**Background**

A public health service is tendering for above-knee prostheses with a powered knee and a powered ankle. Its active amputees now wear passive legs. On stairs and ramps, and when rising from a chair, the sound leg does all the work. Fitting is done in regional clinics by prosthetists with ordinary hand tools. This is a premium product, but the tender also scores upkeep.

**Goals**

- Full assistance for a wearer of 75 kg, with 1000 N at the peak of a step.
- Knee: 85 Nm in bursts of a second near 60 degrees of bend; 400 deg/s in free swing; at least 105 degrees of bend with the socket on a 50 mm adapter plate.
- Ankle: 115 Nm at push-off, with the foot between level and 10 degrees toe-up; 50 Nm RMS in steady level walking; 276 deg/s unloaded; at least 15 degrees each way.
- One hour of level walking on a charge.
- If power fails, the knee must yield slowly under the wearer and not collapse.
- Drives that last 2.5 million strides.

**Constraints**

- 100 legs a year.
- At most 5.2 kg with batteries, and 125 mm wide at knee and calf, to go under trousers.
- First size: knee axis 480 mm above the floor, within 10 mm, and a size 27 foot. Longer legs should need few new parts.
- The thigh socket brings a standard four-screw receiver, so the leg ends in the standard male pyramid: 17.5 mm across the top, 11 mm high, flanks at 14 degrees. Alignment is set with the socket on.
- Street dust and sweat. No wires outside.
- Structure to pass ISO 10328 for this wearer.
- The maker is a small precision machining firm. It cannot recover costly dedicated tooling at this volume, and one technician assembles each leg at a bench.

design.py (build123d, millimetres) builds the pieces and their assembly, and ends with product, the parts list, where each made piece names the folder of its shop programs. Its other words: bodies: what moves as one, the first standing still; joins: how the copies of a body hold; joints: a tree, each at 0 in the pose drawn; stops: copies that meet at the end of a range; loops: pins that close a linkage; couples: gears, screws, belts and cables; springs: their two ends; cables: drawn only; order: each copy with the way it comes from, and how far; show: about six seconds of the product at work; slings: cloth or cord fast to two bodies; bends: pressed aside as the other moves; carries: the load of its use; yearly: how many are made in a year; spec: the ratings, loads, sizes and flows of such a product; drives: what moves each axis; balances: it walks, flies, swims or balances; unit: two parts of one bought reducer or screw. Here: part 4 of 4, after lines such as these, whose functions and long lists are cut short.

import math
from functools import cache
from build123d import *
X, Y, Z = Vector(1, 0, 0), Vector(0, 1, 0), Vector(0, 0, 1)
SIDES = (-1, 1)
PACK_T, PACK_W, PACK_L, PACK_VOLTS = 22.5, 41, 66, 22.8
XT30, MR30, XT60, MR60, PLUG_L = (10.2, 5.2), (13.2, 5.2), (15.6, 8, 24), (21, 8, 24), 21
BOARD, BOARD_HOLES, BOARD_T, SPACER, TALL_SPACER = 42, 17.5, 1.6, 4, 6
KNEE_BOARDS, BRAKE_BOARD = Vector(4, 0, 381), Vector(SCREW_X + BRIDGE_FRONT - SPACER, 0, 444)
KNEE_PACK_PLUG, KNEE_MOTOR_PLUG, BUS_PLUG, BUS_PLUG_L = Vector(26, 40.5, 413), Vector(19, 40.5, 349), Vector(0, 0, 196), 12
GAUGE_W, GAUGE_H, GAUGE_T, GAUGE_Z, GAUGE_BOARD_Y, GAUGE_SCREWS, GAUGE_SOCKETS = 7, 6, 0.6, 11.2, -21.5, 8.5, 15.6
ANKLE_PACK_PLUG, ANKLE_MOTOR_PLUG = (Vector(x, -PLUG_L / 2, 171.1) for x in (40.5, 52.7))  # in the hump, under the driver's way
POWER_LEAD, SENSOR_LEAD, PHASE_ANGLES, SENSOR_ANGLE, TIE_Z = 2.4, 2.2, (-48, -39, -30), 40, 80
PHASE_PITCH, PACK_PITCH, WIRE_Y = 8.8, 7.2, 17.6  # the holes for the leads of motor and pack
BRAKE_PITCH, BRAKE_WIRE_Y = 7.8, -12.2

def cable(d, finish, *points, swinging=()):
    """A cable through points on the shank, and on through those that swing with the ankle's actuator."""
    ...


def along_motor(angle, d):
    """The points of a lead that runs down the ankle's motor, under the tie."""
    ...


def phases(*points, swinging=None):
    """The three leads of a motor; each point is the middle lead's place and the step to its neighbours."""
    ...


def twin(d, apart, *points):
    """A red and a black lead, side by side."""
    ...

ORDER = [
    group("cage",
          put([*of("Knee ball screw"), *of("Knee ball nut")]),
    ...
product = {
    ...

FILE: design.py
    "slings": [["Sock-1", "shank", "foot"], ["Gaiter-1", "shank", "foot"]],
    # Motor: 12.5 mNm/A, 95 mNm lasting, 0.46 Nm (37 A) for a second, 17,400 rpm at 22.8 V; both drives are 85% efficient.
    # Knee: 219 : 1 at 60 degrees, where stairs ask most, and rated there. Its peak is 43 Nm straight, 58 at 15, 68 at 90, 40 at 110 and 22 at 120 degrees.
    # Ankle: 343 : 1 in the middle, 322 : 1 at both ends; 30 A give 109 Nm in the middle. The toe spring gives 9 Nm at 0, 40 at 5.5, 63 at 10 and 103 at 20 degrees toe-up.
    # Of level walking's 115 Nm peak and 50 Nm RMS, it leaves the drive 69 and 26 Nm: 6.7 A RMS and 4 W in the winding.
    # The ankle's screw makes 28 turns a stride under a cubic mean of 830 N: its nut lasts 4 million strides and its thrust bearing 3 million (L10).
    "drives": [{"joint": "knee", "by": ["Motor-1", "Motor rotor-1"], "rated": 16, "peak": 85, "speed": 400, "brake": False},
               {"joint": "ankle", "by": ["Motor-2", "Motor rotor-2"], "rated": 27, "peak": 115, "speed": 276, "brake": False}],
    # Each module has one 22.8 V rail from its own pack, 45 A at the peak, fused with 30 A on its drive board, which makes 12 V for the gates.
    # The charging line ties both rails through 1.5 ohm and two self-resetting fuses: the knee's pack gives the ankle about 0.4 A, and either keeps both modules alive.
    # Level walking takes 25 W at the ankle and 8 W at the knee, so 41 Wh last about 4,000 strides.
    # The control board makes 5 V (Hall sensors, motor encoder, bus) and 3.3 V (controller, inertial sensor, joint encoder, strain bridges), and 3.3 V standby for the key.
    # Each strain bridge gives 0.03 mV/V for 750 N, which is 50 counts behind its amplifier, and 0.6 mV/V for 115 Nm.
    # Motor: three phases of 1.5 mm2 from the drive board, each with its shunt; the limit is 37 A at the knee and 30 A at the ankle.
    # Its Hall sensors, encoder and thermistor go to the control board.
    # On and off: the key or the ankle's button works a latch; held for three seconds, it cuts the 5 V and 3.3 V rails, but not while the leg bears load or moves.
    # Switched off (0.7 mA), or reset by the watchdog or by a rail over 28 V, a module leaves only its low sides on, and the shorted motor damps the joint.
    # With no supply at all, the brake board's relays short the knee's motor: under 45 Nm at 15 degrees the knee yields at 55 to 70 degrees a second.
    # The dead ankle stands on its toe spring, but its motor has no shorting relays yet: with both packs cut out the foot drops flat at heel strike, and the wearer could fall.
    # The 26 V, 1.5 A charger leaves the packs room for braking energy. It plugs into the rear shell, and feeds the charging line through a diode.
    # The bus cable takes CAN and the charging line down the pylon.
    # No two sockets of a control board are alike: JST ACH for the bus, Pico-Lock for the charger, and JST SH of 3, 4, 5, 6, 8 and 12 pins for the rest.
    "cables": [
        *twin(POWER_LEAD, (2.5, 0, 0), (34, 14, 422.5), (33.5, 17, 427.5), (33, 25, 428.3), (34.5, 34, 424.5), (32.5, 39.5, 416.5), KNEE_PACK_PLUG),  # knee pack
        *twin(POWER_LEAD, (1.8, 0, 1.8), KNEE_PACK_PLUG - X * XT60[2], (-5, 42, 412), (-8, 45.5, 405), (-2, 46, 399.5), (4, 39.6, 398.6)),
        *phases(((33, 11, 347), Z * 2.5), ((38, 22, 347), Z * 2.5), ((35.5, 34, 348), Z * 2.5), ((27, 39.5, 349), Z * 4), (KNEE_MOTOR_PLUG, Z * 6.5)),  # knee motor
        *phases((KNEE_MOTOR_PLUG - X * MR60[2], Z * -6.5), ((-12, 42.5, 351), Z * -3), ((-9, 46.5, 357), (2, 0, -1.7)), ((1, 46, 362.5), X * 6),
                ((4, 39.6, 363.4), X * PHASE_PITCH)),
        *phases((KNEE_MOTOR_PLUG - X * MR60[2], Z * 6.5), ((-17, 39, 351), Z * 3), ((-32, 29, 361), (0, 2, 1.7)), ((-38, 20, 384), Y * 2.5), ((-41, 8, 414), Y * 3),
                ((-40.5, 1, 428), Y * 7), (BRAKE_BOARD + Vector(-BOARD_T, 0, BRAKE_WIRE_Y), Y * BRAKE_PITCH)),  # on to the brake board
        cable(1.4, "grey rubber", (-35, -18, 446), (-33, -29, 445), (-19, -39, 441), (10, -43, 440), (26, -41, 425), (31, -41, 398), (25, -41, 389.5)),  # its coils
        cable(2.4, "grey rubber", (33, -11, 346), (36, -22, 343), (31, -37, 343), (17, -42, 348), (10, -41, 360)),  # knee motor sensors
        cable(1.6, "grey rubber", (5, -36.5, 469), (7, -39, 455), (7, -40, 438), (5, -41.5, 414), (4, -41, 402)),  # knee encoder
        *twin(1.1, (0.8, 0.8, 0), (-42, 0, 467), (-42, -5, 460), (-40, -19, 453), (-35, -31, 433), (-20, -41, 418), (-7, -41, 410), (-5, -41, 402)),  # key: two pairs
        cable(1.0, "grey rubber", (-17, -41, 381), (-30, -38, 381), (-42, -20, 381), (-46, 0, 381), (-42.5, 21, 381), (-30, 38, 381), (-17, 41, 381)),  # knee ribbon
        *twin(1.4, (0, 0, 1.5), (47, 0, 335), (43, -8, 332), (44, -22, 336), (42, -32, 354), (34, -36.5, 369), (25, -36.5, 373)),  # charging socket
        cable(2.0, "black rubber", (-4, -41, 360), (1, -44, 350), (17, -44, 339), (36, -32, 315), (45, -8, 292), (45, 0, 274), (39, 0, 256), (29, 0, 245.5), (20, 0, 244.6),
              (12, 0, 244.3), (2, 0, 235), (0, 0, 220), BUS_PLUG + Z * BUS_PLUG_L),  # bus; it is longer than drawn, so that its plug comes out of the pylon
        cable(2.0, "black rubber", BUS_PLUG, (0, 0, 188), (-0.8, 0, 162), (-0.6, 0, 155.5), (1.8, 0, 151.4), (8, 0, 150.3), (22, 0, 150.6), (36, 3, 151.4), (44, 14, 151.4), (49, 25, 151.6),
              (55, 26.5, 155), (57, 21, 156.6)),
        *[cable(POWER_LEAD, finish, *[Vector(p) + Y * (s * 1.25) for p in ((-26, 11, 136.5), (-27.5, 11, 145), (-28, 12, 154), (-24, 16.5, 160.5), (-8, 22, 160.5),
                                                                           (18, 24, 160.5), (31, 24.5, 163.5))],
                *[Vector(p) + X * (s * -1.25) for p in ((39, 17.2, 165.9), (40.5, 13, 169.8), ANKLE_PACK_PLUG + Y * PLUG_L)])
          for s, finish in zip(SIDES, ("black rubber", "red rubber"))],  # ankle pack: over the pyramid's plate, away from all that moves
        *twin(POWER_LEAD, (2.5, 0, 0), ANKLE_PACK_PLUG, (42, -13.3, 169.5), (45.5, -15.5, 166), (49, -17.6, 163)),
        *phases(((49, 17.6, 163), X * PHASE_PITCH), ((50.5, 14.5, 166), X * 4.5), ((51.5, 12.8, 170), X * 3), (ANKLE_MOTOR_PLUG + Y * PLUG_L, X * 3.5)),  # ankle motor
        *phases((ANKLE_MOTOR_PLUG, X * 3.5), ((51.5, -12.6, 170), X * 2.6), ((51.5, -15, 166.5), X * 2.6), ((50, -22, 165), X * 2.6), ((42, -27, 160), X * 3),
                ((29, -29.5, 143), X * 3), ((15, -29.7, 120), X * 2.7), ((11, -29.8, 102), X * 2.5), ((10.5, -25, 94), X * 2.5), ((16, -19, 91.5), X * 2.8),
                swinging=[along_motor(angle, POWER_LEAD) for angle in PHASE_ANGLES]),
        cable(SENSOR_LEAD, "grey rubber", (43, 21, 156.6), (39, 25, 154), (28, 30, 140), (15, 29.7, 120), (11, 29.8, 102), (10.5, 25, 94), (16, 19, 91.5),
              swinging=along_motor(SENSOR_ANGLE, SENSOR_LEAD)),  # ankle motor sensors
        cable(1.4, "grey rubber", (-2, -29.5, 83), (-1, -30, 95), (1, -30.5, 125), (3, -31, 146), (20, -31, 153), (40, -28.5, 153.5), (49, -21, 156.6)),  # ankle encoder
        *[cable(1.0, "grey rubber", *[(s * x, y, 162) for x, y in ((13.5, 9.3), (16.3, 5), (17.1, 0), (16.3, -5), (13.5, -9.3))]) for s in SIDES],  # two gauges make a bridge
        *[cable(1.0, "grey rubber", (s * 11.6, -11.6, 161), (s * 14, -12.6, 160.7), (s * GAUGE_SOCKETS, -14.6, 160.5), (s * GAUGE_SOCKETS, -17, 160.5)) for s in SIDES],
        cable(1.4, "grey rubber", (20, -22, 164.5), (25, -23.5, 163.5), (30, -26, 159), (36, -25.5, 156.6), (40, -21, 156.6)),  # gauge board
        *twin(0.9, (1, 0, 0), (-25.5, 13.5, 164), (-27, 8, 160.5), (-28, 0, 155.5), (-28, -12, 155.5), (-23.5, -20.5, 163), (-15, -26, 165.4), (0, -29.5, 165), (30, -31, 164.5),
              (54, -27, 163), (58, -21, 156.6)),  # ankle button
        cable(0.8, "grey rubber", (70, 0, 156.6), (73.5, 0, 158), (70.5, 0, 160), (66, 0, 160.2), (32, 0, 160.2), (28, 0, 160.2), (24.8, 0, 162.2), (28, 0, 164.2)),  # ankle ribbon, 13 wide
    ],
    "order": ORDER,
    "show": [{"move": {"ankle": 12, "knee": 15}, "seconds": 0.8}, {"move": {"ankle": -20, "knee": 40}, "seconds": 0.7}, {"move": {"ankle": 8, "knee": 65}, "seconds": 0.7},
             {"move": {"ankle": 0, "knee": 0}, "seconds": 0.9}, {"move": {"ankle": 18, "knee": 110}, "seconds": 1.5}, {"move": {"ankle": 0, "knee": 0}, "seconds": 1.4}],
    "carries": [{"on": ["Pyramid-1"], "newtons": 1000}],  # the peak of a step, for a wearer of 75 kg
    "spec": {"grams": 4700, "volts": PACK_VOLTS,
             "loads": [{"joint": "knee", "newton_metres": 85}, {"joint": "ankle", "newton_metres": 115}]},
}
